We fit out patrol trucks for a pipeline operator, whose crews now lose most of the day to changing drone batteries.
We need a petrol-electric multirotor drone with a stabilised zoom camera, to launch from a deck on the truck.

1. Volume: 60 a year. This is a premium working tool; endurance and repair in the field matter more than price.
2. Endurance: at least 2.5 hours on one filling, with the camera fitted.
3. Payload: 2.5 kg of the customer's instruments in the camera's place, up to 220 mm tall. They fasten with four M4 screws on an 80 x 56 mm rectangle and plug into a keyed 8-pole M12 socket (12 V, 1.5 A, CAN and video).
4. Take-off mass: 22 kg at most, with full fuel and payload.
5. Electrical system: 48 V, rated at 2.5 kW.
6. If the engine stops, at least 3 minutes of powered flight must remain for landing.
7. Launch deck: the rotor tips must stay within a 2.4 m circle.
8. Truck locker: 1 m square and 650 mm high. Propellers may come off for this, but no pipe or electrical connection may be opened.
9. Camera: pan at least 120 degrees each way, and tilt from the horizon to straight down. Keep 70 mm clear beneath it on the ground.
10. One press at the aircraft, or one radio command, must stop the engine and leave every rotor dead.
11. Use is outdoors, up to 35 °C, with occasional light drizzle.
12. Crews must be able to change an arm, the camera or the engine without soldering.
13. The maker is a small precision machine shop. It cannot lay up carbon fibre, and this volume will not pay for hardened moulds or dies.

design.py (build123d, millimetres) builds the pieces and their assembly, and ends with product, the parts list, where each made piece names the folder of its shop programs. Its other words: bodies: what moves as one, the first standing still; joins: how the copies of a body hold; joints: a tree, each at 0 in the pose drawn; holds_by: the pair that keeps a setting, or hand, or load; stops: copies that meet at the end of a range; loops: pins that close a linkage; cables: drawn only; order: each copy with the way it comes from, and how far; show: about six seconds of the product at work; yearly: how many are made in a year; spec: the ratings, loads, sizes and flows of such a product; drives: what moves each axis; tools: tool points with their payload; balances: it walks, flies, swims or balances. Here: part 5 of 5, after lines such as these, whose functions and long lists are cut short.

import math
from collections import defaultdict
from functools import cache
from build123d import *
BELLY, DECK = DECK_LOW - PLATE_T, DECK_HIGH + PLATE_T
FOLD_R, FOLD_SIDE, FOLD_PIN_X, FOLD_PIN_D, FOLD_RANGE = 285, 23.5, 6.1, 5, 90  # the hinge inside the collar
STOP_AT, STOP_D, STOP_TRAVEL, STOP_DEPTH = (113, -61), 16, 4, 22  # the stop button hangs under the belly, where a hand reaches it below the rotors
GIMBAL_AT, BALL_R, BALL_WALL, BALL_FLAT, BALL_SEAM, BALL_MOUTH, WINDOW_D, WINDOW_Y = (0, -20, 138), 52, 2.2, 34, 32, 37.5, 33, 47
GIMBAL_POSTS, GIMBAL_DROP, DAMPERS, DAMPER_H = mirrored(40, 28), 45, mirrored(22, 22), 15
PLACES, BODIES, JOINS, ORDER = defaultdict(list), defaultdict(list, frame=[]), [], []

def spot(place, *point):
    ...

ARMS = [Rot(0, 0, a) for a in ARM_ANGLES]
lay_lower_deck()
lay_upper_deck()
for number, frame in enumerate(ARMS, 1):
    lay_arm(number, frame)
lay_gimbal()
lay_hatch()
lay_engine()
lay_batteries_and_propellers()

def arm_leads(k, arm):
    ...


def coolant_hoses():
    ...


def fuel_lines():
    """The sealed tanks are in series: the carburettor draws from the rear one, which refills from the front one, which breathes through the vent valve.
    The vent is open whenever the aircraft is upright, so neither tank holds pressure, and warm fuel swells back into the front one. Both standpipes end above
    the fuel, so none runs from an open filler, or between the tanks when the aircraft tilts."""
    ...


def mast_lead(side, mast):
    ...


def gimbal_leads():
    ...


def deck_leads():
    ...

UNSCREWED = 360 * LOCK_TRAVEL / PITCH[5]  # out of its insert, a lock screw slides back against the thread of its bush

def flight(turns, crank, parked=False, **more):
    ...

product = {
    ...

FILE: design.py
    "drives": [
        *[{"joint": f"rotor {k}", "by": [f"Motor stator-{k}", f"Motor magnets-{k}"], "rated": 2.4, "peak": 4.3, "speed": 24000} for k in range(1, 5)],
        {"joint": "crank", "by": ["Generator stator-1", "Generator magnets-1"], "rated": 2.4, "peak": 3.3, "speed": 69000},  # as the starter; in flight the piston drives the crank and this unit brakes it
        {"joint": "servo", "by": ["Servo case-1", "Servo horn-1"], "rated": 0.15, "peak": 0.45, "speed": 600},
        {"joint": "pan", "by": ["Pan stator-1", "Pan rotor-1"], "rated": 0.1, "peak": 0.15, "speed": 100},
        {"joint": "roll", "by": ["Gimbal stator-2", "Gimbal rotor-2"], "rated": 0.07, "peak": 0.1, "speed": 100},
        {"joint": "tilt", "by": ["Gimbal stator-1", "Gimbal rotor-1"], "rated": 0.07, "peak": 0.1, "speed": 100},
    ],
    "tools": [{"on": "Gimbal standoff-1", "at": [*GIMBAL_AT[:2], BELLY - GIMBAL_DROP], "payload_kg": 2.5}],  # a payload takes the gimbal's place, on its four standoffs and the belly's socket
    "balances": True,

    # Supply rails
    #   48 V, 55 A steady: generator -> three phase leads with 4 mm bullet plugs -> rectifier -> two 6 mm2 leads, with ring lugs on the power board's screw terminals (plus M5, minus M4)
    #   48 V, 180 A for seconds: two 6S packs, joined in series by a link -> QS8 plugs -> pack switch with its 150 A fuse -> two 6 mm2 leads, on such terminals too
    #   12 V, 3.3 A: a fused converter of its own -> engine board: pump 0.83 A, ignition 0.5, servo 0.73 at a reversal and processor 0.07 make 2.13
    #   12 V, 1.7 A: a fused converter of its own -> the belly's socket, on two poles each way -> gimbal or payload
    #   12 V, 0.5 A: a fused converter of its own, fed through diodes by the bus and by the packs ahead of their switch -> radio
    #   5 V, 2 A, twice: a fused converter on the bus and one on the packs ahead of their switch -> the autopilot's two inputs -> satellite receiver
    #   5 V, 2 A: converter on the engine board -> the throttle servo alone, 1.6 A at a reversal
    #   5 V, 1 A: converter on the engine board -> its processor and the crank sensor
    #   Sockets for different jobs differ in family or number of poles, so that no plug fits one at another voltage.
    # Drivers and inputs
    #   lift motors: a 60 A speed controller under each, fed through an XT60 and the plug at the fold by two 4 mm2 leads, and a signal lead, inside the arm; three phase leads and a thermistor lead round the tip
    #   gimbal motors, encoders and camera: drivers inside the motors, a 12 V lead and a data lead to the radio, which go on as one through the slip ring and both arms
    #   throttle servo, crank sensor, coolant sensor, pump, ignition: engine board, a lead each
    #   spark: a screened lead. The engine stands on rubber, so the current returns from the plug's hexagon through the cap's shell and the lead's braid to the ignition box
    #   stop: the ignition's plus and the pack switch's enable loop each run through a contact of the stop button and one of the radio, with no processor between.
    #     Button or radio command opens both, which stops the engine and leaves the bus and all four rotors dead. A radio that loses its supply lets the ignition's
    #     contact drop and leaves the other shut: the engine stops, and the autopilot lands on the packs.
    "cables": [*[lead for k, arm in enumerate(ARMS, 1) for lead in arm_leads(k, arm)], *coolant_hoses(), *fuel_lines(), *deck_leads(), *gimbal_leads(),
               *[mast_lead(side, mast) for side, mast in zip((1, -1), PLACES["Mast"])]],
    "order": ORDER,
    "show": [
        {"move": {"crank": 720, "servo": -30}, "seconds": 0.6},
        {"move": flight(2, 5, servo=30, pan=-80, tilt=30), "seconds": 1.3, "steady": True},
        {"move": flight(5, 9, servo=15, pan=80, roll=25, tilt=70), "seconds": 1.7, "steady": True},
        {"move": flight(7, 11, parked=True, servo=0, pan=0, roll=0, tilt=0), "seconds": 1.2, "steady": True},
        {"move": {"stop": STOP_TRAVEL}, "seconds": 0.2},
        {"move": {f"lock {k}": UNSCREWED for k in range(1, 5)}, "seconds": 0.5},
        {"move": {f"fold {k}": FOLD_RANGE for k in range(1, 5)}, "seconds": 1.3},
    ],
    "spec": {"grams": 14300, "volts": 48, "watts": 2500, "size": [None, None, 575],
             "flows": [{"of": "water", "bar": 1, "in": spot(PLACES["Hose barb"][-2], 0, 0, 16), "out": outlet, "bore": 4}  # water and glycol through the jacket
                       for outlet in (spot(PLACES["Hose barb"][-1], 0, 0, 16), *[spot(elbow, 19, 0, 9) for elbow in PLACES["Hose elbow"]])]},
}
